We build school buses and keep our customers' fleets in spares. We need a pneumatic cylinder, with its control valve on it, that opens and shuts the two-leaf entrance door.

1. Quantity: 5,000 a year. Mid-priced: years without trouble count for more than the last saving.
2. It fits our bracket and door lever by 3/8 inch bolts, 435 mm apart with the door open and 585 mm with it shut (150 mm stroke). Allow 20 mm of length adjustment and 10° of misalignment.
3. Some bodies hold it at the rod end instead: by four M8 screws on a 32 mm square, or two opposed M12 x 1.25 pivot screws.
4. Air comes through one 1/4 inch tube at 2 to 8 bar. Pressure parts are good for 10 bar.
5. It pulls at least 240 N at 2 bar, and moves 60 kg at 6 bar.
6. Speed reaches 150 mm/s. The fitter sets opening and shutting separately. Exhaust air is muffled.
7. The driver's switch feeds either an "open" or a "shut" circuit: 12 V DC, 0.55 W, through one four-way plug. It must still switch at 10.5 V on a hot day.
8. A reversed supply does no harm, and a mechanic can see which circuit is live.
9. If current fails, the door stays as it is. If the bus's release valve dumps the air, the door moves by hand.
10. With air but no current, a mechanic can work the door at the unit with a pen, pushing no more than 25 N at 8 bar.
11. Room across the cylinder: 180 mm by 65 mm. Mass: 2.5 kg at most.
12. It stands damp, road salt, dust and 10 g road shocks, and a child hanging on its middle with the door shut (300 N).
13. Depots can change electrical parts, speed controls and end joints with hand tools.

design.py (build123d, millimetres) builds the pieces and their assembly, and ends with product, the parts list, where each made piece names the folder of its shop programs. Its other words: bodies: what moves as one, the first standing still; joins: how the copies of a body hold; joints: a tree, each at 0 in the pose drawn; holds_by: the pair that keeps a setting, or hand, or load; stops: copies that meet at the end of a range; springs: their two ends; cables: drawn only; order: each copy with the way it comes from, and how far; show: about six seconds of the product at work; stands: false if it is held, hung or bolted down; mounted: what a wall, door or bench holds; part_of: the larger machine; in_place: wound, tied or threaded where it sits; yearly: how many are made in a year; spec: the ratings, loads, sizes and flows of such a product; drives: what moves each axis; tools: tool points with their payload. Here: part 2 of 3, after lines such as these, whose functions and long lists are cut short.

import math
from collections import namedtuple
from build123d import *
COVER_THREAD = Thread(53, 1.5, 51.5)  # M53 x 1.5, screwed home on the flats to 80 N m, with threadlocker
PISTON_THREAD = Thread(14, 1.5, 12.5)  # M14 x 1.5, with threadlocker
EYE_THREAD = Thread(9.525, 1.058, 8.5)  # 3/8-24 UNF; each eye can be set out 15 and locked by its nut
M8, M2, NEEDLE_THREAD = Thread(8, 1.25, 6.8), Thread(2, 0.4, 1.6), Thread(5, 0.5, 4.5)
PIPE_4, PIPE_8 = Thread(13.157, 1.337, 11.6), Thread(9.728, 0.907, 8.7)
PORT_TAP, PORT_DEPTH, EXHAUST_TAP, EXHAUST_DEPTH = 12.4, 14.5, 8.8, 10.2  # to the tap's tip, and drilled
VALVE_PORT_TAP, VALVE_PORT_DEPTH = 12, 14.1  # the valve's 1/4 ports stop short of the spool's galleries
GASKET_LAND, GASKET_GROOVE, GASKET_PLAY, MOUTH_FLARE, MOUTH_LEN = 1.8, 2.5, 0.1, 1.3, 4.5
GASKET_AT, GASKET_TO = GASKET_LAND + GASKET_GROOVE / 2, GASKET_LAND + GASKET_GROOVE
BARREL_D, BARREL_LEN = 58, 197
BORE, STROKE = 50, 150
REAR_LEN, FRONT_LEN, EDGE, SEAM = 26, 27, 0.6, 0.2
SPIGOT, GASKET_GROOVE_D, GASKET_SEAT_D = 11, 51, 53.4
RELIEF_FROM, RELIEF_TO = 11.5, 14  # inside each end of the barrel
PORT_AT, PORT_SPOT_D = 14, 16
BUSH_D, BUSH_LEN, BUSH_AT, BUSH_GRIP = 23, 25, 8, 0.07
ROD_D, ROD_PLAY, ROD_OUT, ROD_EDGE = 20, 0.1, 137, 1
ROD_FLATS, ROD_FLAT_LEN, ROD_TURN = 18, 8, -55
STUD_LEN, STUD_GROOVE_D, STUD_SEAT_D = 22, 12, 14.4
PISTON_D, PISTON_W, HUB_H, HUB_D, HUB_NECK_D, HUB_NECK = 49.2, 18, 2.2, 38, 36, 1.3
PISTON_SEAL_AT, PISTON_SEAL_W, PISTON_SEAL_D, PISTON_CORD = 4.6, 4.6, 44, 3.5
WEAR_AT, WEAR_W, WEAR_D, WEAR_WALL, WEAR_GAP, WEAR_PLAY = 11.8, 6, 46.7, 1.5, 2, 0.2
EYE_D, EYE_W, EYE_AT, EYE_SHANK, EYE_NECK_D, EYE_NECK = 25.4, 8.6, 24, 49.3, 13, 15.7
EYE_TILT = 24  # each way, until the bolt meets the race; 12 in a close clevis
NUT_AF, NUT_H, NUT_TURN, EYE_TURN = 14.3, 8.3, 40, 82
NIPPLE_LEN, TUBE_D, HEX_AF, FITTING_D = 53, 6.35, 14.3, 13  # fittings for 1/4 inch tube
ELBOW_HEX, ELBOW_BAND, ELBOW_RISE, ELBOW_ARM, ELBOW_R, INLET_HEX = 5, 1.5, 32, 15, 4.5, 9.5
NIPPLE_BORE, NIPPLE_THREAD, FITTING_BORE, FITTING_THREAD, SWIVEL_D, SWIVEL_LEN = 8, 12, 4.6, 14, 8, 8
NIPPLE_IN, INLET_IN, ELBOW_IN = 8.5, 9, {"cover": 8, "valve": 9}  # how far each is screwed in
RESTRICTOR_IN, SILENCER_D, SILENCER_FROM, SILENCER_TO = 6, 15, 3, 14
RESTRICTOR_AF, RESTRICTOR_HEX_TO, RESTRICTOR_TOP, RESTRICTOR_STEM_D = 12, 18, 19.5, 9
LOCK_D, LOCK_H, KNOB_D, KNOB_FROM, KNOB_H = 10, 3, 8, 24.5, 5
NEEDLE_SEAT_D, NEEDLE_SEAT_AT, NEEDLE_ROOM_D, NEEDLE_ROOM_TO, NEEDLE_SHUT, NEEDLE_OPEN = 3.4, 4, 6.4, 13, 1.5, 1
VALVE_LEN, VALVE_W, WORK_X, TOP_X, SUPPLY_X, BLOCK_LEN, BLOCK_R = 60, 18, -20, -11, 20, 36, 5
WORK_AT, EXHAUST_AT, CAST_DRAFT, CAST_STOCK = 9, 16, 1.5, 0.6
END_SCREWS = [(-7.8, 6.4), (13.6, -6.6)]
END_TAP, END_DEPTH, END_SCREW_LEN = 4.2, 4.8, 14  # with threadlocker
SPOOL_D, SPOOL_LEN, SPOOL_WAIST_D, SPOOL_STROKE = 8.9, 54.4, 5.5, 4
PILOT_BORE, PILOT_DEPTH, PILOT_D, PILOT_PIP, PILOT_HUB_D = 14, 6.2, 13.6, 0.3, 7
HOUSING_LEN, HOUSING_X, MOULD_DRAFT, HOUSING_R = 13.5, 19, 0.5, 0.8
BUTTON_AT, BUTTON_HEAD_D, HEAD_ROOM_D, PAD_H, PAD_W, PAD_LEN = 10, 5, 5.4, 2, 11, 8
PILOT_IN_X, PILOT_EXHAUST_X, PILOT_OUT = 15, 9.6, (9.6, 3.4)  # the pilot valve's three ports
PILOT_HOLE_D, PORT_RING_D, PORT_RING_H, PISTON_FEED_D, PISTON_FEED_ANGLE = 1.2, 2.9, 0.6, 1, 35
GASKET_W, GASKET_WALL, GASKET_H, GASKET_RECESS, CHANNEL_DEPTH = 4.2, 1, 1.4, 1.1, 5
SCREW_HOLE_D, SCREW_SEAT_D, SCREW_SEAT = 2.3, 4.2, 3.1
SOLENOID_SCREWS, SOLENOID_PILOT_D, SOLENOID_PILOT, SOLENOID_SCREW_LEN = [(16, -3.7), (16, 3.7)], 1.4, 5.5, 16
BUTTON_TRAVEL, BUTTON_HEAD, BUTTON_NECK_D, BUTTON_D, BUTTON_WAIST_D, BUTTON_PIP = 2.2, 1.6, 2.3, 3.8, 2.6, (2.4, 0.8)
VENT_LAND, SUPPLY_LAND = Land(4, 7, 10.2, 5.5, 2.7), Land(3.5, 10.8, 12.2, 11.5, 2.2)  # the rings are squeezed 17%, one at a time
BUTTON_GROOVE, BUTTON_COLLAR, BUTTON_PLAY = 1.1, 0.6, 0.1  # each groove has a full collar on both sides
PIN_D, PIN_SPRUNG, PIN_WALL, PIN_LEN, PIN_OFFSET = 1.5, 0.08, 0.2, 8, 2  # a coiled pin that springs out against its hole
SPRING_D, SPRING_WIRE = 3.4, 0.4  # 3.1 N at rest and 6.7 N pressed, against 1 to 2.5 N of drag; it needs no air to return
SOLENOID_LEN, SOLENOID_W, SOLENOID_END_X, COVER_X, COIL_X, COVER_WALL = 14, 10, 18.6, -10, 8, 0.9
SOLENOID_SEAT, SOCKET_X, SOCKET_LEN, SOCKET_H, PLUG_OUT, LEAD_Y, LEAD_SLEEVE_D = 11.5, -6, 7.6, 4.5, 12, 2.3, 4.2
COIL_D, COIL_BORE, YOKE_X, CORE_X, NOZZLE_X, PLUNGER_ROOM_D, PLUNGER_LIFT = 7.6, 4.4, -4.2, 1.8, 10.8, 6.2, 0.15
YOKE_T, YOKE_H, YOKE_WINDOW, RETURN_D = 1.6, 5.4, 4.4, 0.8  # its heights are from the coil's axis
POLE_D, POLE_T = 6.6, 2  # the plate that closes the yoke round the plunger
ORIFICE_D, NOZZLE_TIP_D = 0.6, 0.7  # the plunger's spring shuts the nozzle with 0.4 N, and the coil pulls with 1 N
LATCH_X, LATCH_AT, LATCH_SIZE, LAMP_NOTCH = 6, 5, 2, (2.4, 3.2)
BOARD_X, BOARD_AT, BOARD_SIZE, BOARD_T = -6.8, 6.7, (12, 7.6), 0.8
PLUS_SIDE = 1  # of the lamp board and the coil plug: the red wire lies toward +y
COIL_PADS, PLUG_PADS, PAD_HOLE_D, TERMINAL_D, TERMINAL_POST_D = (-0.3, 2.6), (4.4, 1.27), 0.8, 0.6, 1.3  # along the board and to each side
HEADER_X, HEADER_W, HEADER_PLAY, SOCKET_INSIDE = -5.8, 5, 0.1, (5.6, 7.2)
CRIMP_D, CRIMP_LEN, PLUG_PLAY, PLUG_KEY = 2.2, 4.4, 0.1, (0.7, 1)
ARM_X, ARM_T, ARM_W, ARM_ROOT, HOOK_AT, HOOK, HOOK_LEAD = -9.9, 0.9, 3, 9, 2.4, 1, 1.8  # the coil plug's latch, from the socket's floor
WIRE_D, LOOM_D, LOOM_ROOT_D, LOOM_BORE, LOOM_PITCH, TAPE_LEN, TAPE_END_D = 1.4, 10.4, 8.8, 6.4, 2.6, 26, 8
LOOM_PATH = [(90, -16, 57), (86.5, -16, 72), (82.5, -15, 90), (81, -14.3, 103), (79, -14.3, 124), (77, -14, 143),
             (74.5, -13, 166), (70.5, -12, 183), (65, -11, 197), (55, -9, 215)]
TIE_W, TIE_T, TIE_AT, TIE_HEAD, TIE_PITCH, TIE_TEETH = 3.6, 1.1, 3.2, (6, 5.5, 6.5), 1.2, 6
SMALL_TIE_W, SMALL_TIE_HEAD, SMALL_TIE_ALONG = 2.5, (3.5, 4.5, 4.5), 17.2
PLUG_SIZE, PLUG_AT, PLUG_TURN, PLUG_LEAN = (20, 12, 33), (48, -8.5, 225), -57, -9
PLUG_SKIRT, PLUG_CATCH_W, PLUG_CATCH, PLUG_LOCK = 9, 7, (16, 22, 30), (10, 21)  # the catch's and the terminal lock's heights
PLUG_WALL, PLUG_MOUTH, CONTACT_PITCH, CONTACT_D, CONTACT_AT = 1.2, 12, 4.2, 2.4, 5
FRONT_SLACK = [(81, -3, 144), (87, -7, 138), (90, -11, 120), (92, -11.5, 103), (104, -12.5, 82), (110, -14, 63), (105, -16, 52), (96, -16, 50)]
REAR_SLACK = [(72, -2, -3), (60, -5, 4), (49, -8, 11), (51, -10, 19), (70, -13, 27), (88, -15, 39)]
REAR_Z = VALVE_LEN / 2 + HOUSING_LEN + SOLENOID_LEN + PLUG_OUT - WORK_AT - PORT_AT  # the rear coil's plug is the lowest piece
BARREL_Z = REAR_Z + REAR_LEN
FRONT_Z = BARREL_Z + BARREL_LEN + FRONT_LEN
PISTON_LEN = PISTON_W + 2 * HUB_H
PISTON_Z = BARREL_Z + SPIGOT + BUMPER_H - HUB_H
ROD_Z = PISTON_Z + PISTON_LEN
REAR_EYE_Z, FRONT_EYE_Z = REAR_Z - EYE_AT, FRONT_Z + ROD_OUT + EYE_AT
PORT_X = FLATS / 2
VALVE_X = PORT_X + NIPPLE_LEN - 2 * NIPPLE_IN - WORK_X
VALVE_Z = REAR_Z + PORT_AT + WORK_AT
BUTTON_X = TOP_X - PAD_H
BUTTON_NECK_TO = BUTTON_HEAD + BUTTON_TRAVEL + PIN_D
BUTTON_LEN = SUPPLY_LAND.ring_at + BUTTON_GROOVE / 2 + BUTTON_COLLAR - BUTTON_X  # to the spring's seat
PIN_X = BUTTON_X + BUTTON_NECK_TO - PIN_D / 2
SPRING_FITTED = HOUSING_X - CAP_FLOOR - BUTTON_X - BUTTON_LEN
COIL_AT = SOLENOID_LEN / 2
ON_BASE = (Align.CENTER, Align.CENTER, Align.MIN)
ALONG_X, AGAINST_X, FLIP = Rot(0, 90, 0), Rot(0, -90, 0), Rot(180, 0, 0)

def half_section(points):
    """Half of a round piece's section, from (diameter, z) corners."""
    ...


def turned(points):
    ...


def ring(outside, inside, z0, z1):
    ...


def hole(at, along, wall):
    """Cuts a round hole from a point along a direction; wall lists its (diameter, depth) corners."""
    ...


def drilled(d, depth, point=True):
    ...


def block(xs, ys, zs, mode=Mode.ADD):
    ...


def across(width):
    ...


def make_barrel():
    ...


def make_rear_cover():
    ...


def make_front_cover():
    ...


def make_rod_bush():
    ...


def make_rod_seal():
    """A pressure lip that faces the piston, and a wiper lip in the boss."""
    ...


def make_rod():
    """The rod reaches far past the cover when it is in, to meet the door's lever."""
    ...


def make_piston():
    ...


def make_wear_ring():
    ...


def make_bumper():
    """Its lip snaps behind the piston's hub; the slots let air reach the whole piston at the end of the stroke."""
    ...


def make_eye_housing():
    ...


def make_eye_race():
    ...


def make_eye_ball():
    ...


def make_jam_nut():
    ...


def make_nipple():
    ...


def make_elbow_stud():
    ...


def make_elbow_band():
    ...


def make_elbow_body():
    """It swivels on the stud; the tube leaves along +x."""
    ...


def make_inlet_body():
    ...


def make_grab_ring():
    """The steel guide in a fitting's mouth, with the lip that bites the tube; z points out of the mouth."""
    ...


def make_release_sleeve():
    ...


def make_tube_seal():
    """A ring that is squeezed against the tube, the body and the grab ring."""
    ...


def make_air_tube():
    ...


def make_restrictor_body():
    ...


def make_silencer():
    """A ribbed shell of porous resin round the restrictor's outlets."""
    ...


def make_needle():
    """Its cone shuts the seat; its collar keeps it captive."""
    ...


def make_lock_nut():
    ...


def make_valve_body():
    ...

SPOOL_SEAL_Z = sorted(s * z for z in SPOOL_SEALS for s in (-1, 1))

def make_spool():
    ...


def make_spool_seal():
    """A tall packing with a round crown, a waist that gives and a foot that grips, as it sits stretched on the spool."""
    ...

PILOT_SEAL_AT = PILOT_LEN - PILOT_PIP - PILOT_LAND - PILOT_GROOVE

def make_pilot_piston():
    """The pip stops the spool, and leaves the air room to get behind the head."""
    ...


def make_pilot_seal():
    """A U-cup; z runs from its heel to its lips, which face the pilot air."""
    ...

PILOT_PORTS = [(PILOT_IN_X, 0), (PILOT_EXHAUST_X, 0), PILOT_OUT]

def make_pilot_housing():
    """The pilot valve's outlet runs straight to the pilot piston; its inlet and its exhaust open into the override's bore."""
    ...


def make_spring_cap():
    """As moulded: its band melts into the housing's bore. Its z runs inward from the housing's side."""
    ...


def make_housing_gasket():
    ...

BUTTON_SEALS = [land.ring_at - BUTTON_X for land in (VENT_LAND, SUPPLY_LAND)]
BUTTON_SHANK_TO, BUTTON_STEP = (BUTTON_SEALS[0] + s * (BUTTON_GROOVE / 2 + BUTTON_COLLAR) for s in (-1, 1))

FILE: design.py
BUTTON_HEAD_END = [(0, 0), (BUTTON_HEAD_D, 0), (BUTTON_HEAD_D, BUTTON_HEAD), (BUTTON_NECK_D, BUTTON_HEAD), (BUTTON_NECK_D, BUTTON_NECK_TO),
                   (BUTTON_D, BUTTON_NECK_TO), (BUTTON_D, BUTTON_SHANK_TO)]
BUTTON_VALVE_END = [(VENT_LAND.d - BUTTON_PLAY, BUTTON_SHANK_TO), (VENT_LAND.d - BUTTON_PLAY, BUTTON_STEP), (SUPPLY_LAND.d - BUTTON_PLAY, BUTTON_STEP),
                    (SUPPLY_LAND.d - BUTTON_PLAY, BUTTON_LEN), (BUTTON_PIP[0], BUTTON_LEN), (BUTTON_PIP[0], BUTTON_LEN + BUTTON_PIP[1]),
                    (0, BUTTON_LEN + BUTTON_PIP[1])]
BUTTON_GROOVES = [(z - BUTTON_GROOVE / 2, z + BUTTON_GROOVE / 2, land.root) for z, land in zip(BUTTON_SEALS, (VENT_LAND, SUPPLY_LAND))]
BUTTON_GROOVES += [(BUTTON_STEP, BUTTON_SEALS[1] - BUTTON_GROOVE / 2 - BUTTON_COLLAR, BUTTON_WAIST_D)]


def make_button():
    """At rest the supply ring seals in its land, and the pilot exhausts past the vent ring and the head. Pressed with a pen, the vent ring
    enters its land and the supply ring leaves its own: supply air runs back through the idle pilot valve to the piston, and none escapes."""
    with BuildPart() as button:
        revolve(half_section(BUTTON_HEAD_END + BUTTON_VALVE_END), Axis.Z)
        for z0, z1, root in BUTTON_GROOVES:
            add(ring(BUTTON_HEAD_D, root, z0, z1), mode=Mode.SUBTRACT)
    return button.part


def make_button_spring():
    return ring(SPRING_D, SPRING_D - 2 * SPRING_WIRE, 0, SPRING_FITTED)


# ---- Solenoid pilot valve, coil cover, lamp board and plug
RETURN_AT = COIL_AT - YOKE_WINDOW - YOKE_T / 2


def on_coil_axis(shape):
    return Pos(0, 0, COIL_AT) * ALONG_X * shape


def make_solenoid_body():
    with BuildPart() as body:
        block((COIL_X, SOLENOID_END_X), across(SOLENOID_W), (0, SOLENOID_LEN))
        chamfer(body.edges().filter_by(Axis.Z), 0.4)
        hole((0, 0, COIL_AT), (1, 0, 0), [(PLUNGER_ROOM_D, COIL_X), (PLUNGER_ROOM_D, NOZZLE_X + 0.7), (2.4, NOZZLE_X + 0.7),
                                          (NOZZLE_TIP_D, NOZZLE_X), (ORIFICE_D, NOZZLE_X), (ORIFICE_D, PILOT_IN_X)])
        for (x, y), top in zip(PILOT_PORTS, (COIL_AT, RETURN_AT, COIL_AT)):
            hole((x, y, 0), (0, 0, 1), drilled(PILOT_HOLE_D, top + 0.5, point=False))
        hole((COIL_X, 0, RETURN_AT), (1, 0, 0), drilled(RETURN_D, PILOT_EXHAUST_X - COIL_X, point=False))
        for x, y in SOLENOID_SCREWS:
            hole((x, y, SOLENOID_LEN), (0, 0, -1), [(3.6, 0), (3.6, SOLENOID_LEN - SOLENOID_SEAT), (1.9, SOLENOID_LEN - SOLENOID_SEAT),
                                                    (1.9, SOLENOID_LEN)])
            side = math.copysign(SOLENOID_W / 2, y)
            block((x - 4.6, x - 3.6), (0.8 * side, side), (2, SOLENOID_SEAT), Mode.SUBTRACT)
    return body.part


def pole_plate():
    with BuildPart() as plate:
        block((COIL_X - POLE_T, COIL_X), across(COIL_BORE - 0.6), (COIL_AT - YOKE_WINDOW, COIL_AT + YOKE_WINDOW))
        add(on_coil_axis(ring(POLE_D, 0, COIL_X - POLE_T, COIL_X)))
        hole((0, 0, COIL_AT), (1, 0, 0), drilled(COIL_BORE, COIL_X, point=False))
    return plate.part


def make_coil():
    """The winding on its bobbin, with two terminal pins on posts that seat the board, and barbs for the cover."""
    inside = SOLENOID_W - 2 * COVER_WALL - 0.4
    with BuildPart() as coil:
        add(on_coil_axis(ring(COIL_D, COIL_BORE, YOKE_X + YOKE_T, COIL_X)))
        block((LATCH_X - LATCH_SIZE / 2, COIL_X), across(inside), (COIL_AT - YOKE_WINDOW, COIL_AT + YOKE_WINDOW))
        with BuildSketch(Plane.YZ.offset(LATCH_X)):
            with Locations((0, LATCH_AT - LATCH_SIZE / 2 + 0.1)):
                Trapezoid(inside + 1.3, LATCH_SIZE - 0.4, 68, align=(Align.CENTER, Align.MIN))
        extrude(amount=LATCH_SIZE / 2 - 0.2, both=True)
        for y in (-COIL_PADS[1], COIL_PADS[1]):
            for d, x in ((TERMINAL_D, BOARD_X - BOARD_T - 0.5), (TERMINAL_POST_D, BOARD_X)):
                with Locations(Plane((x, y, BOARD_AT + COIL_PADS[0]), z_dir=(1, 0, 0))):
                    Cylinder(d / 2, -x, align=ON_BASE)
        hole((0, 0, COIL_AT), (1, 0, 0), [(COIL_BORE, YOKE_X), (COIL_BORE, COIL_X)])
        add(pole_plate(), mode=Mode.SUBTRACT)
    return coil.part


def make_core():
    """Yoke, pole plate and fixed core; the pilot's exhaust runs through the core, and back along the yoke to the exhaust port."""
    back = YOKE_X + YOKE_T / 2
    with BuildPart() as core:
        block((YOKE_X, COIL_X), across(COIL_BORE - 0.6), (RETURN_AT - YOKE_T / 2, COIL_AT + YOKE_H))
        block((YOKE_X + YOKE_T, COIL_X), across(SOLENOID_W), (COIL_AT - YOKE_WINDOW, COIL_AT + YOKE_WINDOW), Mode.SUBTRACT)
        add(on_coil_axis(ring(COIL_BORE, 0, YOKE_X + YOKE_T, CORE_X)))
        add(pole_plate())
        for z, d, to in ((COIL_AT, ORIFICE_D, CORE_X), (RETURN_AT, RETURN_D, COIL_X)):
            hole((0, 0, z), (1, 0, 0), [(d, back), (d, to)])
        hole((back, 0, 0), (0, 0, 1), [(RETURN_D + 0.1, RETURN_AT - 0.5), (RETURN_D + 0.1, COIL_AT + 0.5)])
    return core.part


def make_plunger():
    d, flange = COIL_BORE - 0.2, PLUNGER_ROOM_D - 0.6
    with BuildPart() as plunger:
        revolve(half_section([(0, CORE_X + PLUNGER_LIFT), (d, CORE_X + PLUNGER_LIFT), (d, NOZZLE_X - 0.5), (flange, NOZZLE_X - 0.5),
                              (flange, NOZZLE_X), (0, NOZZLE_X)]), Axis.Z)
        for side in (-1, 1):
            block(across(0.8), (side * (d / 2 - 0.5), side * d), (CORE_X, NOZZLE_X - 0.5), Mode.SUBTRACT)
    return plunger.part


def make_plunger_spring():
    return ring(5.2, 4.8, 0, NOZZLE_X - 0.5 - COIL_X)


def hood_outside():
    with BuildPart() as hood:
        with BuildSketch():
            with Locations((COVER_X, 0)):
                RectangleRounded(2 * (COIL_X - COVER_X), SOLENOID_W, 1.2, align=(Align.MIN, Align.CENTER))
        extrude(amount=SOLENOID_LEN, taper=MOULD_DRAFT)
        fillet(hood.edges().group_by(Axis.Z)[-1], 0.8)
        with BuildSketch(Plane.XY.offset(SOLENOID_LEN - COVER_WALL)):
            with Locations((SOCKET_X, 0)):
                RectangleRounded(SOCKET_LEN, SOLENOID_W - 1, 1.2)
        extrude(amount=SOCKET_H + COVER_WALL, taper=MOULD_DRAFT)
        split(bisect_by=Plane((COIL_X, 0, 0), z_dir=(1, 0, math.tan(math.radians(MOULD_DRAFT)))), keep=Keep.BOTTOM)
    return hood.part


def latch_window(y0, y1):
    with BuildPart() as window:
        block((LATCH_X - LATCH_SIZE / 2 - 0.3, LATCH_X + LATCH_SIZE / 2 - 0.1), (y0, y1), (LATCH_AT - LATCH_SIZE / 2, LATCH_AT + LATCH_SIZE / 2))
    return window.part


def hook_window(x0):
    with BuildPart() as window:
        block((x0, HEADER_X - SOCKET_INSIDE[0] / 2), across(ARM_W + 0.4), (SOLENOID_LEN + 0.4, SOLENOID_LEN + HOOK_AT + 0.2))
    return window.part


def socket_key(play=0):
    """A rib in the socket and a groove in the plug keep plus and minus apart."""
    wall = HEADER_X + SOCKET_INSIDE[0] / 2
    with BuildSketch(Plane.XY.offset(SOLENOID_LEN)) as key:
        with Locations((wall + 0.3, 0)):
            Rectangle(PLUG_KEY[0] + 0.3 + play / 2, PLUG_KEY[1] + play, align=(Align.MAX, Align.CENTER))
    extrude(key.sketch, SOCKET_H + play, taper=MOULD_DRAFT, mode=Mode.SUBTRACT if play else Mode.ADD)


def make_coil_cover():
    """A hood over the coil and its board, with the plug's socket and a notch that shows the lamp."""
    with BuildPart() as cover:
        add(hood_outside())
        with BuildSketch():
            with Locations((COVER_X + COVER_WALL, 0)):
                RectangleRounded(2 * (COIL_X - COVER_X), SOLENOID_W - 2 * COVER_WALL, 0.4, align=(Align.MIN, Align.CENTER))
        extrude(amount=SOLENOID_LEN - COVER_WALL, taper=MOULD_DRAFT, mode=Mode.SUBTRACT)
        with BuildSketch(Plane.XY.offset(SOLENOID_LEN)):
            with Locations((HEADER_X, 0)):
                RectangleRounded(*SOCKET_INSIDE, 0.4)
        extrude(amount=SOCKET_H, taper=-MOULD_DRAFT, mode=Mode.SUBTRACT)
        with BuildSketch(Plane.XY.offset(SOLENOID_LEN)):  # the window that locates the header, with a lead-in from below
            with Locations((HEADER_X, 0)):
                Rectangle(2 * (HEADER_X - BOARD_X) + HEADER_PLAY, HEADER_W + HEADER_PLAY)
        extrude(amount=-COVER_WALL, taper=-15, mode=Mode.SUBTRACT)
        with BuildSketch(Plane.YZ.offset(COVER_X)):
            Trapezoid(*LAMP_NOTCH, 87, align=(Align.CENTER, Align.MIN))
        extrude(amount=2, both=True, mode=Mode.SUBTRACT)
        add(latch_window(*across(2 * SOLENOID_W)), mode=Mode.SUBTRACT)
        add(hook_window(COVER_X), mode=Mode.SUBTRACT)
        socket_key()
    return cover.part


def make_lamp_board():
    with BuildPart() as board:
        with BuildSketch():
            Rectangle(*BOARD_SIZE)
            with Locations(*[(x, s * y) for x, y in (COIL_PADS, PLUG_PADS) for s in (-1, 1)]):
                Circle(PAD_HOLE_D / 2, mode=Mode.SUBTRACT)
        extrude(amount=BOARD_T)
    return board.part


def make_header_pin():
    z = BOARD_AT + PLUG_PADS[0]
    with BuildPart() as pin:
        block((BOARD_X - BOARD_T - 0.5, HEADER_X), across(0.5), (z - 0.25, z + 0.25))
        block((HEADER_X - 0.25, HEADER_X + 0.25), across(0.5), (z - 0.25, SOLENOID_LEN + SOCKET_H))
    return pin.part


def make_header_body():
    """It holds both pins and keeps them off the yoke. Its lip lies between the yoke and the cover's roof, which take the plug's push and pull."""
    front = 2 * HEADER_X - BOARD_X
    with BuildPart() as header:
        block((BOARD_X, front), across(HEADER_W), (BOARD_AT + PLUG_PADS[0] - 1.2, SOLENOID_LEN))
        block((front, YOKE_X + YOKE_T), across(HEADER_W), (COIL_AT + YOKE_H, SOLENOID_LEN - COVER_WALL))
        for y in (-PLUG_PADS[1], PLUG_PADS[1]):
            add(Pos(0, y, 0) * make_header_pin(), mode=Mode.SUBTRACT)
    return header.part


def make_lead_contact():
    """A receptacle for a header pin at y = 0, with a crimp barrel beside it for the wire."""
    top, y = SOLENOID_LEN + SOCKET_H, LEAD_Y - PLUG_PADS[1]
    with BuildPart() as contact:
        block(across(1.3), (-0.65, y + 0.3), (SOLENOID_LEN + 0.6, top + 1))
        with Locations((0, y, top + 0.6)):
            Cylinder(CRIMP_D / 2, CRIMP_LEN, align=ON_BASE)
        hole((0, y, top + 0.6 + CRIMP_LEN), (0, 0, -1), drilled(WIRE_D + 0.1, CRIMP_LEN - 1, point=False))
        block(across(0.5), across(0.5), (SOLENOID_LEN, top + 0.3), Mode.SUBTRACT)
    return contact.part


LEAD_CONTACTS = [Pos(HEADER_X, s * PLUG_PADS[1], 0) * Rot(0, 0, 90 - 90 * s) for s in (-1, 1)]


def make_coil_plug():
    """Two sealed wire sleeves on a keyed block; a fingernail lifts its latch out of the socket's window."""
    top = SOLENOID_LEN + SOCKET_H
    with BuildPart() as plug:
        with BuildSketch(Plane.XY.offset(SOLENOID_LEN)):
            with Locations((HEADER_X, 0)):
                RectangleRounded(*(size - PLUG_PLAY for size in SOCKET_INSIDE), 0.4)
        extrude(amount=SOCKET_H + 1.2, taper=-MOULD_DRAFT)
        socket_key(PLUG_PLAY)
        back, root, tip = ARM_X - ARM_T, HEADER_X - 1, HOOK_AT - HOOK_LEAD
        latch = [(back, tip), (ARM_X, tip), (ARM_X + HOOK, HOOK_AT - 0.1), (ARM_X + HOOK, HOOK_AT), (ARM_X, HOOK_AT), (ARM_X, ARM_ROOT),
                 (root, ARM_ROOT), (root, ARM_ROOT + 1), (back, ARM_ROOT + 1)]
        with BuildSketch(Plane.XZ):
            Polygon(*[(x, SOLENOID_LEN + z) for x, z in latch], align=None)
        extrude(amount=ARM_W / 2, both=True)
        for s, contact in zip((-1, 1), LEAD_CONTACTS):
            add(Pos(HEADER_X, s * LEAD_Y, top) * turned([(0, 0), (LEAD_SLEEVE_D, 0), (LEAD_SLEEVE_D, PLUG_OUT - SOCKET_H - 2),
                                                          (WIRE_D + 1.2, PLUG_OUT - SOCKET_H), (0, PLUG_OUT - SOCKET_H)]))
            hole((HEADER_X, s * LEAD_Y, SOLENOID_LEN + PLUG_OUT), (0, 0, -1), drilled(WIRE_D + 0.1, PLUG_OUT - SOCKET_H - 1.6, point=False))
            block((HEADER_X - 0.35, HEADER_X + 0.35), (s * PLUG_PADS[1] - 0.35, s * PLUG_PADS[1] + 0.35), (SOLENOID_LEN, top + 0.4),
                  Mode.SUBTRACT)
            hole((HEADER_X, s * PLUG_PADS[1], SOLENOID_LEN), (0, 0, 1), [(1.6, 0), (0.6, 0.55)])  # a funnel for the pin
            add(contact * make_lead_contact(), mode=Mode.SUBTRACT)
    return plug.part


# ---- Harness
LOOM_LINE = Edge.make_spline([Vector(p) for p in LOOM_PATH])


def on_loom(distance):
    """The plane across the loom at a distance from its lower end."""
    u = min(distance / LOOM_LINE.length, 1)
    way = LOOM_LINE.tangent_at(u)
    return Plane(LOOM_LINE.position_at(u), x_dir=Vector(0, 1, 0).cross(way), z_dir=way)


def make_loom():
    """Corrugated conduit whose upper end is wound with tape."""
    length = LOOM_LINE.length
    ribs = int((length - TAPE_LEN) / LOOM_PITCH)
    rib = ((0, LOOM_ROOT_D), (0.2, LOOM_ROOT_D), (0.4, LOOM_D), (0.8, LOOM_D))
    rings = [((k + part) * LOOM_PITCH, d) for k in range(ribs) for part, d in rib]
    tape = ((0.98, LOOM_D), (0.75, LOOM_D + 0.4), (0.5, LOOM_D - 0.8), (0.25, LOOM_D - 0.6), (0, TAPE_END_D))
    rings += [(length - TAPE_LEN * part, d) for part, d in tape]
    with BuildPart() as loom:
        add(Solid.make_loft([Wire.make_circle(d / 2, on_loom(s)) for s, d in rings], ruled=True))
        add(Solid.make_loft([Wire.make_circle(LOOM_BORE / 2, on_loom(length * k / 16).offset((k == 16) - (k == 0))) for k in range(17)]),
            mode=Mode.SUBTRACT)
    return loom.part


TIE_Z = VALVE_Z + VALVE_LEN / 2 + TIE_AT


def make_valve_tie():
    """Round the front pilot housing and the loom; z = 0 is the middle of the strap."""
    loom = min((LOOM_LINE.position_at(k / 400) for k in range(401)), key=lambda p: abs(p.Z - TIE_Z))
    x, y, r = loom.X - VALVE_X, loom.Y, LOOM_D / 2 + 0.15
    side = VALVE_W / 2 - 0.05
    corners = [(HOUSING_X, -side), (HOUSING_X, side), (TOP_X, side), (TOP_X, -side)]
    bight = [(x + r * math.cos(math.radians(a)), y + r * math.sin(math.radians(a))) for a in range(195, 301, 15)]
    with BuildPart() as tie:
        with BuildSketch():
            inside = Polygon(*corners, *bight, align=None)
            offset(amount=TIE_T)
            add(inside, mode=Mode.SUBTRACT)
        extrude(amount=TIE_W / 2, both=True)
        span = Plane((TOP_X, -side, 0), x_dir=Vector(bight[0]) - Vector(TOP_X, -side), z_dir=(0, 0, 1))
        with Locations(span), Locations(*[((k + 1) * TIE_PITCH, -TIE_T) for k in range(TIE_TEETH)]):  # the ratchet's teeth
            Box(TIE_PITCH / 3, TIE_T / 2, TIE_W - 0.8, mode=Mode.SUBTRACT)
        with Locations((HOUSING_X + 0.4, -side - 1, 0)):
            Box(*TIE_HEAD, align=(Align.MIN, Align.CENTER, Align.CENTER))
        with Locations((HOUSING_X + 3.4, -side - 1, 0)):
            Box(TIE_T, TIE_HEAD[1] + 3, TIE_W)
    return tie.part


def make_loom_tie():
    with BuildPart() as tie:
        add(ring(LOOM_D + 2, LOOM_D, *across(SMALL_TIE_W)))
        with Locations((-LOOM_D / 2 - 0.4, 0, 0)):
            Box(*SMALL_TIE_HEAD, align=(Align.MAX, Align.CENTER, Align.CENTER))
    return tie.part


CONTACT_X = [(k - 1.5) * CONTACT_PITCH for k in range(4)]


def make_main_plug():
    """Four ways in a row; the wires enter at z = 0, the bus's socket goes on from above."""
    (w, t, h), (root, crest, tip), (low, high) = PLUG_SIZE, PLUG_CATCH, PLUG_LOCK
    with BuildPart() as plug:
        Box(w, t, h, align=ON_BASE)
        fillet(plug.edges().filter_by(Axis.Z), 1)
        with BuildSketch():
            RectangleRounded(w + 0.8, t + 0.8, 1.4)
        extrude(amount=PLUG_SKIRT)
        block((-w / 2 + 1, w / 2 - 4), (0, -t / 2 - 2), (0, 1.8))  # finger ledge
        with BuildSketch(Plane.YZ):  # the catch, with its lead-in toward the socket
            Polygon((-t / 2, root), (-t / 2, tip), (-t / 2 - 1, tip), (-t / 2 - 2.6, crest), align=None)
        extrude(amount=PLUG_CATCH_W / 2, both=True)
        block((w / 2 - 3.6, w / 2 - 2.4), (0, -t / 2 - 1), (high - 2, h))  # key rib
        block((w / 2 - 1.2, w / 2 + 2), (-t / 2 - 0.8, t / 2 - 3), (low, high))  # terminal lock
        block((w / 2 + 2, w / 2 + 3.2), (-t / 2 + 2.5, t / 2 - 4), (low + 1, high - 2))
        for x, z0, z1 in ((w / 2 - 1.2, low - 4, low), (-PLUG_CATCH_W / 2, root - 1.5, crest)):  # ribs under the lock and the catch
            with BuildSketch(Plane.YZ.offset(x)):
                Polygon((-t / 2 + 0.5, z0), (-t / 2 + 0.5, z1), (-t / 2 - 1.6, z1), (-t / 2 - 0.5, z0), align=None)
            extrude(amount=1)
        block(across(w - 2 * PLUG_WALL), across(t - 2 * PLUG_WALL), (h - PLUG_MOUTH, h), Mode.SUBTRACT)
        for x in CONTACT_X:
            hole((x, 0, 0), (0, 0, 1), [(CONTACT_D + 0.8, 0), (CONTACT_D + 0.8, CONTACT_AT), (CONTACT_D, CONTACT_AT), (CONTACT_D, h)])
    return plug.part


def make_plug_contact():
    """A pin with a crimp barrel for its wire."""
    floor, tip, bore, pin, crimp = PLUG_SIZE[2] - PLUG_MOUTH, PLUG_SIZE[2] - 3, WIRE_D + 0.1, CONTACT_D - 0.8, CONTACT_AT + CRIMP_LEN
    return turned([(bore, CONTACT_AT), (CONTACT_D, CONTACT_AT), (CONTACT_D, floor), (pin, floor), (pin, tip - 1), (pin / 2, tip), (0, tip),
                   (0, crimp), (bore, crimp)])


# ---- Standard parts
def make_o_ring(bore, cord):
    with BuildPart() as o_ring:
        Torus((bore + cord) / 2, cord / 2)
    return o_ring.part


def make_end_screw():
    with BuildPart() as screw:
        revolve(half_section([(0, -END_SCREW_LEN), (1.5, -END_SCREW_LEN), (M2.d, 0.25 - END_SCREW_LEN), (M2.d, 0), (3.8, 0), (3.8, 1.8),
                              (3.4, 2), (0, 2)]), Axis.Z)
        with BuildSketch(Plane.XY.offset(2)):
            RegularPolygon(0.75, 6, major_radius=False)
        extrude(amount=-1.1, mode=Mode.SUBTRACT)
    return screw.part


def make_solenoid_screw():
    with BuildPart() as screw:
        revolve(half_section([(0, -SOLENOID_SCREW_LEN), (0.3, -SOLENOID_SCREW_LEN), (1.7, 1.4 - SOLENOID_SCREW_LEN), (1.7, 0), (3.2, 0),
                              (3.2, 0.8), (2.2, 1.4), (0, 1.4)]), Axis.Z)
        with Locations((0, 0, 1.4)), PolarLocations(0, 2, 0, 180):
            Box(1.8, 0.4, 1.5, mode=Mode.SUBTRACT)
    return screw.part


def make_button_pin():
    d, bore = PIN_D + PIN_SPRUNG, PIN_D - 2 * PIN_WALL
    return turned([(bore, 0), (PIN_D - 0.1, 0), (d, 0.5), (d, PIN_LEN - 0.5), (PIN_D - 0.1, PIN_LEN), (bore, PIN_LEN)])


# ---- Places; pairs are listed front, then rear
FRONT_COVER = Pos(0, 0, FRONT_Z) * FLIP
PISTON = Pos(0, 0, PISTON_Z)
EYES = [Pos(0, 0, FRONT_EYE_Z) * Rot(0, 0, EYE_TURN), Pos(0, 0, REAR_EYE_Z) * FLIP]
VALVE = Pos(VALVE_X, 0, VALVE_Z)
SPOOL = VALVE * Pos(0, 0, SPOOL_STROKE / 2)
HOUSINGS = [VALVE * turn * Pos(0, 0, VALVE_LEN / 2) for turn in (Rot(), FLIP)]
SOLENOIDS = [h * Pos(0, 0, HOUSING_LEN) for h in HOUSINGS]
PILOT_PISTONS = [SPOOL * turn * Pos(0, 0, SPOOL_LEN / 2) for turn in (Rot(), FLIP)]
BUTTONS = [h * Pos(BUTTON_X, 0, BUTTON_AT) * ALONG_X for h in HOUSINGS]
PLUNGERS = [s * Pos(0, 0, COIL_AT) * ALONG_X for s in SOLENOIDS]
RESTRICTORS = [VALVE * Pos(SUPPLY_X, 0, s * EXHAUST_AT) * ALONG_X for s in (1, -1)]
ELBOWS = [Pos(PORT_X - ELBOW_IN["cover"], 0, FRONT_Z - PORT_AT) * ALONG_X, VALVE * Pos(WORK_X + ELBOW_IN["valve"], 0, WORK_AT) * AGAINST_X]
ELBOW_MOUTHS = [e * Pos(ELBOW_ARM, 0, ELBOW_RISE) * ALONG_X for e in ELBOWS]
INLET = VALVE * Pos(SUPPLY_X - INLET_IN, 0, 0) * ALONG_X
INLET_MOUTH = INLET * Pos(0, 0, FITTING_THREAD + INLET_HEX)
MAIN_PLUG = Pos(PLUG_AT) * Rot(0, 0, PLUG_TURN) * Rot(0, PLUG_LEAN, 0)
O_RINGS = {"Tube gasket": (50.5, 1.5), "Piston seal": (43.7, PISTON_CORD), "Piston gasket": (11.5, 1.5), "Port seal": (1.2, 0.8),
           "Vent ring": (2.6, 0.8), "Button seal": (2.1, 0.8)}  # each but the port seal is stretched a little onto its groove

if __name__ == "__main__":
    o_ring = {name: make_o_ring(*size) for name, size in O_RINGS.items()}
    bumper, jam_nut, end_screw, solenoid_screw = make_bumper(), make_jam_nut(), make_end_screw(), make_solenoid_screw()
    grab_ring, sleeve, tube_seal = make_grab_ring(), make_release_sleeve(), make_tube_seal()
    header_pin, contact = make_header_pin(), make_plug_contact()

    def at(places, piece):
        return [place * piece for place in places]

    assembly = Compound(children=[
        Pos(0, 0, BARREL_Z) * make_barrel(),  # Barrel-1
        Pos(0, 0, REAR_Z) * make_rear_cover(),  # Rear cover-1
        FRONT_COVER * make_front_cover(),  # Front cover-1
        *at([Pos(0, 0, BARREL_Z + z) for z in (BARREL_LEN - GASKET_AT, GASKET_AT)], o_ring["Tube gasket"]),  # Tube gasket
        FRONT_COVER * Pos(0, 0, BUSH_AT) * make_rod_bush(),  # Rod bush-1
        FRONT_COVER * make_rod_seal(),  # Rod seal-1
        Pos(0, 0, ROD_Z) * Rot(0, 0, ROD_TURN) * make_rod(),  # Rod-1
        PISTON * make_piston(),  # Piston-1
        PISTON * Pos(0, 0, PISTON_SEAL_AT + PISTON_SEAL_W / 2) * o_ring["Piston seal"],  # Piston seal-1
        Pos(0, 0, ROD_Z - GASKET_AT) * o_ring["Piston gasket"],  # Piston gasket-1
        PISTON * Pos(0, 0, WEAR_AT + WEAR_W / 2) * make_wear_ring(),  # Wear ring-1
        *at([PISTON * Pos(0, 0, HUB_H + PISTON_W), PISTON * Pos(0, 0, HUB_H) * FLIP], bumper),  # Bumper
        *at(EYES, make_eye_housing()),  # Eye housing
        *at(EYES, make_eye_race()),  # Eye race
        *at(EYES, make_eye_ball()),  # Eye ball

        *at([Pos(0, 0, FRONT_Z + ROD_OUT) * Rot(0, 0, NUT_TURN), Pos(0, 0, REAR_Z - NUT_H)], jam_nut),  # Jam nut
        Pos(PORT_X - NIPPLE_IN, 0, REAR_Z + PORT_AT) * ALONG_X * make_nipple(),  # Nipple-1
        *at(ELBOWS, make_elbow_stud()),  # Elbow stud
        *at(ELBOWS, make_elbow_band()),  # Elbow band
        *at(ELBOWS, make_elbow_body()),  # Elbow body
        *at(ELBOW_MOUTHS, grab_ring),  # Elbow grab ring
        *at(ELBOW_MOUTHS, sleeve),  # Elbow sleeve
        *at(ELBOW_MOUTHS, tube_seal),  # Elbow seal
        make_air_tube(),  # Air tube-1
        INLET * make_inlet_body(),  # Inlet body-1
        INLET_MOUTH * grab_ring,  # Inlet grab ring-1
        INLET_MOUTH * sleeve,  # Inlet sleeve-1
        INLET_MOUTH * tube_seal,  # Inlet seal-1
        *at(RESTRICTORS, make_restrictor_body()),  # Restrictor body
        *at(RESTRICTORS, make_silencer()),  # Silencer
        *at(RESTRICTORS, make_needle()),  # Needle
        *at(RESTRICTORS, make_lock_nut()),  # Lock nut
        VALVE * make_valve_body(),  # Valve body-1
        SPOOL * make_spool(),  # Spool-1
        *at([SPOOL * Pos(0, 0, z) for z in SPOOL_SEAL_Z], make_spool_seal()),  # Spool seal
        *at(PILOT_PISTONS, make_pilot_piston()),  # Pilot piston
        *at([p * Pos(0, 0, PILOT_SEAL_AT) for p in PILOT_PISTONS], make_pilot_seal()),  # Pilot seal
        *at(HOUSINGS, make_pilot_housing()),  # Pilot housing
        *at([h * Pos(0, 0, GASKET_RECESS - GASKET_H) for h in HOUSINGS], make_housing_gasket()),  # Housing gasket
        *at([h * Pos(x, y, HOUSING_LEN - SCREW_SEAT) for h in HOUSINGS for x, y in END_SCREWS], end_screw),  # Housing screw
        *at(BUTTONS, make_button()),  # Button
        *at([b * Pos(0, 0, BUTTON_SEALS[0]) for b in BUTTONS], o_ring["Vent ring"]),  # Vent ring
        *at([b * Pos(0, 0, BUTTON_SEALS[1]) for b in BUTTONS], o_ring["Button seal"]),  # Button seal
        *at([b * Pos(0, 0, BUTTON_LEN) for b in BUTTONS], make_button_spring()),  # Button spring
        *at([h * Pos(HOUSING_X, 0, BUTTON_AT) * AGAINST_X for h in HOUSINGS], make_spring_cap()),  # Spring cap
        *at([h * Pos(PIN_X, PIN_OFFSET, HOUSING_LEN - 0.1) * FLIP for h in HOUSINGS], make_button_pin()),  # Button pin
        *at([s * Pos(x, y, -PORT_RING_H / 2) for s in SOLENOIDS for x, y in PILOT_PORTS], o_ring["Port seal"]),  # Port seal
        *at(SOLENOIDS, make_solenoid_body()),  # Solenoid body
        *at(SOLENOIDS, make_coil()),  # Coil
        *at(SOLENOIDS, make_core()),  # Core
        *at(PLUNGERS, make_plunger()),  # Plunger
        *at([p * Pos(0, 0, COIL_X) for p in PLUNGERS], make_plunger_spring()),  # Plunger spring
        *at([s * Pos(x, y, SOLENOID_SEAT) for s in SOLENOIDS for x, y in SOLENOID_SCREWS], solenoid_screw),  # Solenoid screw
        *at([s * Pos(BOARD_X, 0, BOARD_AT) * AGAINST_X for s in SOLENOIDS], make_lamp_board()),  # Lamp board
        *at([s * Pos(0, y, 0) for s in SOLENOIDS for y in (-PLUG_PADS[1], PLUG_PADS[1])], header_pin),  # Header pin
        *at(SOLENOIDS, make_header_body()),  # Header body
        *at(SOLENOIDS, make_coil_cover()),  # Coil cover
        *at(SOLENOIDS, make_coil_plug()),  # Coil plug
        *at([s * c for s in SOLENOIDS for c in LEAD_CONTACTS], make_lead_contact()),  # Lead contact
        make_loom(),  # Loom-1
        Pos(VALVE_X, 0, TIE_Z) * make_valve_tie(),  # Valve tie-1
        on_loom(SMALL_TIE_ALONG).location * make_loom_tie(),  # Loom tie-1
        MAIN_PLUG * make_main_plug(),  # Main plug-1
        *at([MAIN_PLUG * Pos(x, 0, 0) for x in CONTACT_X], contact),  # Plug contact
    ])


# ---- The product
def point(place, x=0, y=0, z=0):
    return [round(v, 2) for v in (place * Pos(x, y, z)).position]


def heading(place, x=0, y=0, z=0):
    return [round(v, 4) for v in (place * Pos(x, y, z)).position - place.position]


def made(folder, material, finish, *threads, **more):
    return {"folder": folder, "material": material, "finish": finish, **({"threads": list(threads)} if threads else {}), **more}


def bought(name, material, finish, *threads, **more):
    return {"bought": name, "material": material, "finish": finish, **({"threads": list(threads)} if threads else {}), **more}


def male(thread, z0, z1):
    return {"male": True, "d": thread.d, "pitch": thread.pitch, "from": [0, 0, z0], "to": [0, 0, z1]}


def female(thread, z0, z1):
    return {**male(thread, z0, z1), "male": False}


def port(x0, x1, z):
    return {**female(PIPE_4, 0, 0), "from": [x0, 0, z], "to": [x1, 0, z]}


def wire(finish, end, side, slack, lane, contact):
    """From a coil's plug, through its loop of slack and the loom, to a contact of the main plug."""
    out = [0, 0, 1 - 2 * end]
    start = [point(SOLENOIDS[end], HEADER_X, side * LEAD_Y, SOLENOID_LEN + SOCKET_H + 1.8), out]
    mouth = [point(SOLENOIDS[end], HEADER_X, side * LEAD_Y, SOLENOID_LEN + PLUG_OUT), out]
    free = [[[x + 0.5 * side, y - 0.7 * side, z + 0.5 * side]] for x, y, z in slack]
    planes = [on_loom(LOOM_LINE.length * k / 7) for k in range(8)]
    inside = [[point(p.location, *lane), heading(p.location, z=1)] for p in planes]
    plug = [[point(MAIN_PLUG, CONTACT_X[contact], 0, z), heading(MAIN_PLUG, z=1)] for z in (0, CONTACT_AT + CRIMP_LEN - 0.4)]
    return {"d": WIRE_D, "finish": finish, "through": [["cylinder", *p] for p in (start, mouth, *free, *inside, *plug)]}


ROD_END, ELBOW = "rod end 3/8 inch, male 3/8-24 UNF", "one-touch elbow, 1/4 inch tube x R 1/4"
STRAIGHT, RESTRICTOR = "one-touch straight fitting, 1/4 inch tube x R 1/4", "exhaust restrictor with silencer, R 1/8"
PILOT_VALVE, HARNESS_PLUG = "3/2 solenoid pilot valve, 10 mm, 12 V DC 0.5 W", "latching plug, 4 ways, 12 V 5 A"
COIL_PLUG, HEADER = "sealed coil plug, 2 ways, 12 V 1 A", "right-angle pin header, 2 ways, 2.54 mm pitch, 1 A"
SATIN, IVORY, RED, BLACK, NBR = "anodised aluminium", "#d8d5c4 plastic", "#a8323c plastic", "black plastic", "rubber NBR"

pieces = {
    "Barrel": made("barrel", "aluminium 6063-T6", SATIN, female(COVER_THREAD, MOUTH_LEN, RELIEF_FROM),
                   female(COVER_THREAD, BARREL_LEN - MOUTH_LEN, BARREL_LEN - RELIEF_FROM)),
    # The rear cover is clear anodised without etching, so it looks like bare metal
    "Rear cover": made("rear_cover", "aluminium 6061-T6", "aluminium", male(COVER_THREAD, REAR_LEN + GASKET_TO, REAR_LEN + SPIGOT),
                       port(PORT_X, PORT_X - PORT_TAP, PORT_AT)),
    "Front cover": made("front_cover", "aluminium 6061-T6", SATIN, male(COVER_THREAD, FRONT_LEN + GASKET_TO, FRONT_LEN + SPIGOT)),
    "Rod": made("rod", "steel C45", "chrome", male(PISTON_THREAD, -GASKET_TO, -STUD_LEN)),
    "Piston": made("piston", "aluminium 6061-T6", "aluminium", female(PISTON_THREAD, PISTON_LEN - MOUTH_LEN, 0)),
    "Rod bush": made("rod_bush", "phosphor bronze", "bronze"),
    "Wear ring": made("wear_ring", "acetal (POM)", "white plastic", flexible=True),
    "Bumper": made("bumper", "TPU", "#c9a440 plastic"),
    "Nipple": made("nipple", "brass C360", "brass", male(PIPE_4, 0, NIPPLE_THREAD), male(PIPE_4, NIPPLE_LEN, NIPPLE_LEN - NIPPLE_THREAD)),
    "Valve body": made("valve_body", "aluminium A380", "#d8d5c4 paint", port(WORK_X, WORK_X + VALVE_PORT_TAP, -WORK_AT)),
    "Spool": made("spool", "aluminium 6061-T6", SATIN),
    "Pilot piston": made("pilot_piston", "acetal (POM)", "white plastic"),
    "Pilot housing": made("pilot_housing", "PBT-GF30", IVORY),
    "Spring cap": made("spring_cap", "PBT-GF30", IVORY),
    "Housing gasket": made("housing_gasket", NBR, "black rubber"),
    "Button": made("button", "acetal (POM)", "#e0662a plastic"),
    "Button spring": made("button_spring", "stainless steel 304", "stainless steel"),
    "Coil cover": made("coil_cover", "PBT-GF30", BLACK),
    "Lamp board": made("lamp_board", "FR4", "green plastic"),
    # The O-rings are 70 Shore A; the two on each button are 60 Shore A, and greased
    **{name: bought(f"ORING {bore}x{cord}", NBR, "black rubber") for name, (bore, cord) in O_RINGS.items()},
    "Spool seal": bought("waisted spool valve packing, 9 x 5.6 x 1.1, NBR 60 Shore A", NBR, "black rubber"),
    "Pilot seal": bought("pneumatic piston lip seal, U-cup 14 x 10 x 2, NBR 60 Shore A", NBR, "black rubber"),
    "Rod seal": bought("rod seal with wiper lip, 20 x 28 x 5, NBR", NBR, "black rubber"),
    "Eye housing": bought(ROD_END, "steel", "zinc steel", male(EYE_THREAD, -EYE_NECK, -EYE_SHANK), grams=29),
    "Eye race": bought(ROD_END, "steel", "zinc steel", grams=11),
    "Eye ball": bought(ROD_END, "bearing steel 100Cr6", "blackened steel", grams=15),
    "Jam nut": bought("hexagon nut 3/8-24 UNF", "steel", "zinc steel", female(EYE_THREAD, 0, NUT_H), grams=7),
    "Elbow stud": bought(ELBOW, "brass", "brass", male(PIPE_4, 0, FITTING_THREAD), grams=17),
    "Elbow band": bought(ELBOW, "stainless steel 304", "stainless steel"),
    "Elbow body": bought(ELBOW, "PBT-GF30", BLACK),
    "Elbow grab ring": bought(ELBOW, "stainless steel 304", "stainless steel"),
    "Elbow sleeve": bought(ELBOW, "acetal (POM)", BLACK),
    "Elbow seal": bought(ELBOW, NBR, "black rubber"),
    "Inlet body": bought(STRAIGHT, "brass", "brass", male(PIPE_4, 0, FITTING_THREAD), grams=19),
    "Inlet grab ring": bought(STRAIGHT, "stainless steel 304", "stainless steel"),
    "Inlet sleeve": bought(STRAIGHT, "acetal (POM)", BLACK),
    "Inlet seal": bought(STRAIGHT, NBR, "black rubber"),
    "Air tube": bought("nylon air hose, 1/4 inch, 15 bar", "PA12", BLACK, flexible=True, tube=TUBE_D),
    "Restrictor body": bought(RESTRICTOR, "brass", "nickel", male(PIPE_8, -RESTRICTOR_IN, SILENCER_FROM),
                              female(NEEDLE_THREAD, NEEDLE_ROOM_TO, RESTRICTOR_TOP), grams=11),
    "Silencer": bought(RESTRICTOR, "HDPE", "#ecebe2 plastic"),
    "Needle": bought(RESTRICTOR, "brass", "nickel", male(NEEDLE_THREAD, NEEDLE_ROOM_TO - NEEDLE_OPEN, KNOB_FROM), grams=5),
    "Lock nut": bought(RESTRICTOR, "brass", "nickel", female(NEEDLE_THREAD, RESTRICTOR_TOP, RESTRICTOR_TOP + LOCK_H)),
    "Housing screw": {"bought": f"ISO4762 M2x{END_SCREW_LEN}"},
    "Solenoid screw": {"bought": f"TAPPING 1.7x{SOLENOID_SCREW_LEN}"},
    "Button pin": bought(f"coiled spring pin ISO 8751, {PIN_D} x {PIN_LEN}", "stainless spring steel 301", "stainless steel", flexible=True),
    "Solenoid body": bought(PILOT_VALVE, "PBT-GF30", "#e8e0c8 plastic", grams=2),
    "Coil": bought(PILOT_VALVE, "copper", "copper", grams=3),
    "Core": bought(PILOT_VALVE, "stainless steel 430", "stainless steel", grams=2),
    "Plunger": bought(PILOT_VALVE, "stainless steel 430", "stainless steel", grams=1),
    "Plunger spring": bought(PILOT_VALVE, "stainless steel 304", "stainless steel"),
    "Header pin": bought(HEADER, "brass", "tin"),
    "Header body": bought(HEADER, "PA6-GF30", BLACK),
    "Coil plug": bought(COIL_PLUG, "PA6", BLACK, grams=0.6),
    "Lead contact": bought(COIL_PLUG, "brass", "tin"),
    "Main plug": bought(HARNESS_PLUG, "PA6", "#eeeadb plastic", grams=7),
    "Plug contact": bought(HARNESS_PLUG, "brass", "tin"),
    "Loom": bought("corrugated wire loom, 1/4 inch, taped", "HDPE", BLACK, flexible=True, grams=4),
    "Valve tie": bought("cable tie 3.6 x 150", "PA6", BLACK, flexible=True),
    "Loom tie": bought("cable tie 2.5 x 100", "PA6", BLACK, flexible=True),
}
COUNTS = {"Spool seal": 6, "Port seal": 6, **dict.fromkeys(["Housing screw", "Solenoid screw", "Header pin", "Lead contact", "Plug contact"], 4),
          **dict.fromkeys(["Barrel", "Rear cover", "Front cover", "Rod bush", "Rod seal", "Rod", "Piston", "Piston seal", "Piston gasket",
                           "Wear ring", "Nipple",
                           "Air tube", "Inlet body", "Inlet grab ring", "Inlet sleeve", "Inlet seal", "Valve body", "Spool", "Loom",
                           "Valve tie", "Loom tie",
                           "Main plug"], 1)}  # all others are pairs


def every(*kinds):
    return [f"{kind}-{n + 1}" for kind in kinds for n in range(COUNTS.get(kind, 2))]


def own(n, *kinds):
    """The copies at the front (1) or rear (2) end."""
    halves = [(kind, COUNTS.get(kind, 2) // 2) for kind in kinds]
    return [f"{kind}-{(n - 1) * half + k + 1}" for kind, half in halves for k in range(half)]


def put(copies, way=None, travel=15):
    return {"put": copies, **({"from": way, "travel": travel} if way else {})}


def pilot_steps(n, out):
    """One end of the valve: out is the way it faces."""
    back = [0, 0, -out[2]]
    button = {"group": f"button {n}", "steps": [put(own(n, "Button")), put(own(n, "Vent ring"), PLUS_X), put(own(n, "Button seal"), PLUS_X)]}
    housing = [put(own(n, "Pilot housing")), put([f"@button {n}"], MINUS_X, 30), put(own(n, "Button pin"), out),
               put(own(n, "Button spring"), PLUS_X), put(own(n, "Spring cap"), PLUS_X, 5),
               put(own(n, "Housing gasket"), back, 5), put(own(n, "Port seal"), out, 5)]
    board = {"group": f"board {n}", "steps": [put(own(n, "Lamp board")), put(own(n, "Header body", "Header pin"), PLUS_X, 5)]}
    solenoid = [put(own(n, "Solenoid body", "Coil", "Core", "Plunger", "Plunger spring")), put([f"@board {n}"], MINUS_X, 5)]
    return [button, {"group": f"housing {n}", "steps": housing}, board, {"group": f"solenoid {n}", "steps": solenoid}], [
        put([f"@housing {n}"], out), put(own(n, "Housing screw"), out, 20), put([f"@solenoid {n}"], out), put(own(n, "Solenoid screw"), out, 20),
        put(own(n, "Coil cover"), out, 20), put(own(n, "Coil plug", "Lead contact"), out, 10)]


def slide(name, body, place, axis, travel, **more):
    return {"name": name, "type": "slide", "on": "cylinder", "moves": body, "at": point(place), "axis": axis, "range": travel, **more}


UP, DOWN, PLUS_X, MINUS_X = [0, 0, 1], [0, 0, -1], [1, 0, 0], [-1, 0, 0]
ENDS = {"front": 1, "rear": 2}
ELBOW_PARTS = ("Elbow stud", "Elbow band", "Elbow body", "Elbow grab ring", "Elbow sleeve", "Elbow seal")
(front_groups, front_steps), (rear_groups, rear_steps) = pilot_steps(1, UP), pilot_steps(2, DOWN)
moving = {
    "piston rings": every("Piston seal", "Wear ring"),  # rod and piston spin inside these or with them
    "rod": every("Rod", "Piston", "Piston gasket", "Bumper") + own(1, "Eye housing", "Eye race", "Jam nut"),
    "front ball": ["Eye ball-1"],
    "spool": every("Spool", "Spool seal", "Pilot piston", "Pilot seal"),
    **{f"{end} button": own(n, "Button", "Button seal", "Vent ring") for end, n in ENDS.items()},
    **{f"{end} plunger": own(n, "Plunger") for end, n in ENDS.items()},
    **{f"{end} needle": own(n, "Needle") for end, n in ENDS.items()},
}
SUPPLY = point(INLET, z=FITTING_THREAD - 2)
FRONT_ROOM, REAR_ROOM = [0, 15, FRONT_Z - FRONT_LEN - SPIGOT - 10], [0, 8, BARREL_Z + SPIGOT + 0.6]
FRONT_EXHAUST, REAR_EXHAUST = (point(r, z=-2) for r in RESTRICTORS)
RATED_BAR, WORKING_BAR = 10, 6
PULL = round(math.pi / 4 * (BORE ** 2 - ROD_D ** 2) / 10)  # newtons a bar; the push is 196
PILOT_FORCE = round(math.pi / 4 * PILOT_BORE ** 2 / 10)
SEAL_DRAG, SPOOL_DRAG = 60, 20  # newtons

product = {
    "name": "Bus door air cylinder with valve",
    "yearly": 5000,
    "part_of": "school bus entrance door",
    "stands": False,
    "mounted": ["Eye ball-2"],
    "pieces": pieces,
    "bodies": {"bracket": ["Eye ball-2"],
               "cylinder": [c for c in every(*pieces) if c != "Eye ball-2" and not any(c in b for b in moving.values())], **moving},
    "joins": [
        ["Rod bush-1", "Front cover-1", "press"], ["Loom-1", "Valve tie-1", "tie"], ["Valve tie-1", "Pilot housing-1", "tie"],
        ["Loom tie-1", "Loom-1", "tie"],
        *[join for n in (1, 2) for join in (
            [f"Bumper-{n}", "Piston-1", "snap"], [f"Pilot piston-{n}", "Spool-1", "press"], [f"Button pin-{n}", f"Pilot housing-{n}", "press"],
            ["Air tube-1", f"Elbow grab ring-{n}", "clamp"], [f"Lamp board-{n}", f"Coil-{n}", "solder"],
            [f"Coil cover-{n}", f"Coil-{n}", "snap"], [f"Spring cap-{n}", f"Pilot housing-{n}", "weld"],
            [f"Coil plug-{n}", f"Coil cover-{n}", "snap"], *[[pin, f"Lamp board-{n}", "solder"] for pin in own(n, "Header pin")])],
    ],
    "joints": [
        # The eyes swivel freely; the bracket and the door's lever, which belong to the bus, keep them in line
        {"name": "rear eye", "type": "ball", "on": "bracket", "moves": "cylinder", "at": point(EYES[1]), "axis": heading(EYES[1], y=-1),
         "range": [-EYE_TILT, EYE_TILT], "holds_by": "load"},
        slide("stroke", "piston rings", PISTON, UP, [0, STROKE]),
        {"name": "rod spin", "type": "hinge", "on": "piston rings", "moves": "rod", "at": point(PISTON), "axis": UP},
        {"name": "front eye", "type": "ball", "on": "rod", "moves": "front ball", "at": point(EYES[0]), "axis": heading(EYES[0], y=1),
         "range": [-EYE_TILT, EYE_TILT], "holds_by": "load"},
        slide("spool", "spool", SPOOL, DOWN, [0, SPOOL_STROKE]),
        *[slide(f"{end} button", f"{end} button", BUTTONS[n - 1], PLUS_X, [0, BUTTON_TRAVEL]) for end, n in ENDS.items()],
        *[slide(f"{end} plunger", f"{end} plunger", PLUNGERS[n - 1], MINUS_X, [0, PLUNGER_LIFT]) for end, n in ENDS.items()],
        *[{"name": f"{end} needle", "type": "screw", "on": "cylinder", "moves": f"{end} needle", "at": point(RESTRICTORS[n - 1]), "axis": PLUS_X,
           "pitch": NEEDLE_THREAD.pitch, "range": [-360 * NEEDLE_SHUT / NEEDLE_THREAD.pitch, 360 * NEEDLE_OPEN / NEEDLE_THREAD.pitch],
           "holds_by": own(n, "Lock nut", "Needle")} for end, n in ENDS.items()],
    ],
    "stops": [
        {"joint": "stroke", "at": 0, "between": ["Bumper-2", "Rear cover-1"]},
        {"joint": "stroke", "at": STROKE, "between": ["Bumper-1", "Front cover-1"]},
        {"joint": "spool", "at": 0, "between": own(1, "Pilot piston", "Pilot housing")},
        {"joint": "spool", "at": SPOOL_STROKE, "between": own(2, "Pilot piston", "Pilot housing")},
        *[{"joint": f"{end} button", "at": at, "between": own(n, "Button", "Button pin")} for end, n in ENDS.items()
          for at in (0, BUTTON_TRAVEL)],
    ],
    "springs": [spring for end, n in ENDS.items() for spring in (
        {"copy": f"Button spring-{n}", "from": [f"{end} button", point(BUTTONS[n - 1], z=BUTTON_LEN)],
         "to": ["cylinder", point(BUTTONS[n - 1], z=BUTTON_LEN + SPRING_FITTED)]},
        {"copy": f"Plunger spring-{n}", "from": ["cylinder", point(PLUNGERS[n - 1], z=COIL_X)],
         "to": [f"{end} plunger", point(PLUNGERS[n - 1], z=NOZZLE_X - 0.5)]})],
    "drives": [
        {"joint": "stroke", "by": ["Barrel-1", "Piston seal-1"], "rated": PULL * WORKING_BAR - SEAL_DRAG,
         "peak": PULL * RATED_BAR - SEAL_DRAG, "speed": 150},
        # This piston pushes the spool rearward, its twin pushes it back, and the rings' friction keeps it there
        {"joint": "spool", "by": ["Pilot housing-1", "Pilot piston-1"], "rated": PILOT_FORCE * WORKING_BAR - SPOOL_DRAG,
         "peak": PILOT_FORCE * RATED_BAR - SPOOL_DRAG, "speed": 200},
        *[{"joint": f"{end} plunger", "by": own(n, "Coil", "Plunger"), "rated": 1, "peak": 1.5, "speed": 50} for end, n in ENDS.items()],
    ],
    "tools": [{"on": "Eye ball-1", "at": [0, 0, FRONT_EYE_Z], "payload_kg": 60}],  # 60% of the pull at 6 bar; at 2.07 bar it pulls 280 N
    # Supply: 12 V DC through the bus's own fuse and door switch, 45 mA a coil, one coil at a time. Air: 2 to 8 bar at the inlet.
    # Contacts 1 (+) and 3 (-): front coil; it shifts the spool rearward, the rod goes out and the door shuts.
    # Contacts 2 (+) and 4 (-): rear coil; it shifts the spool forward, the rod comes in and the door opens.
    # Each lamp board carries a series diode that blocks a reversed supply, the coil's surge diode and its lamp.
    # There is no sensor; the emergency release is the bus's own dump valve.
    "cables": [
        wire(RED, 0, PLUS_SIDE, FRONT_SLACK, (-1, -1), 0), wire(BLACK, 0, -PLUS_SIDE, FRONT_SLACK, (1, -1), 2),
        wire(RED, 1, PLUS_SIDE, REAR_SLACK, (-1, 1), 1), wire(BLACK, 1, -PLUS_SIDE, REAR_SLACK, (1, 1), 3),
    ],
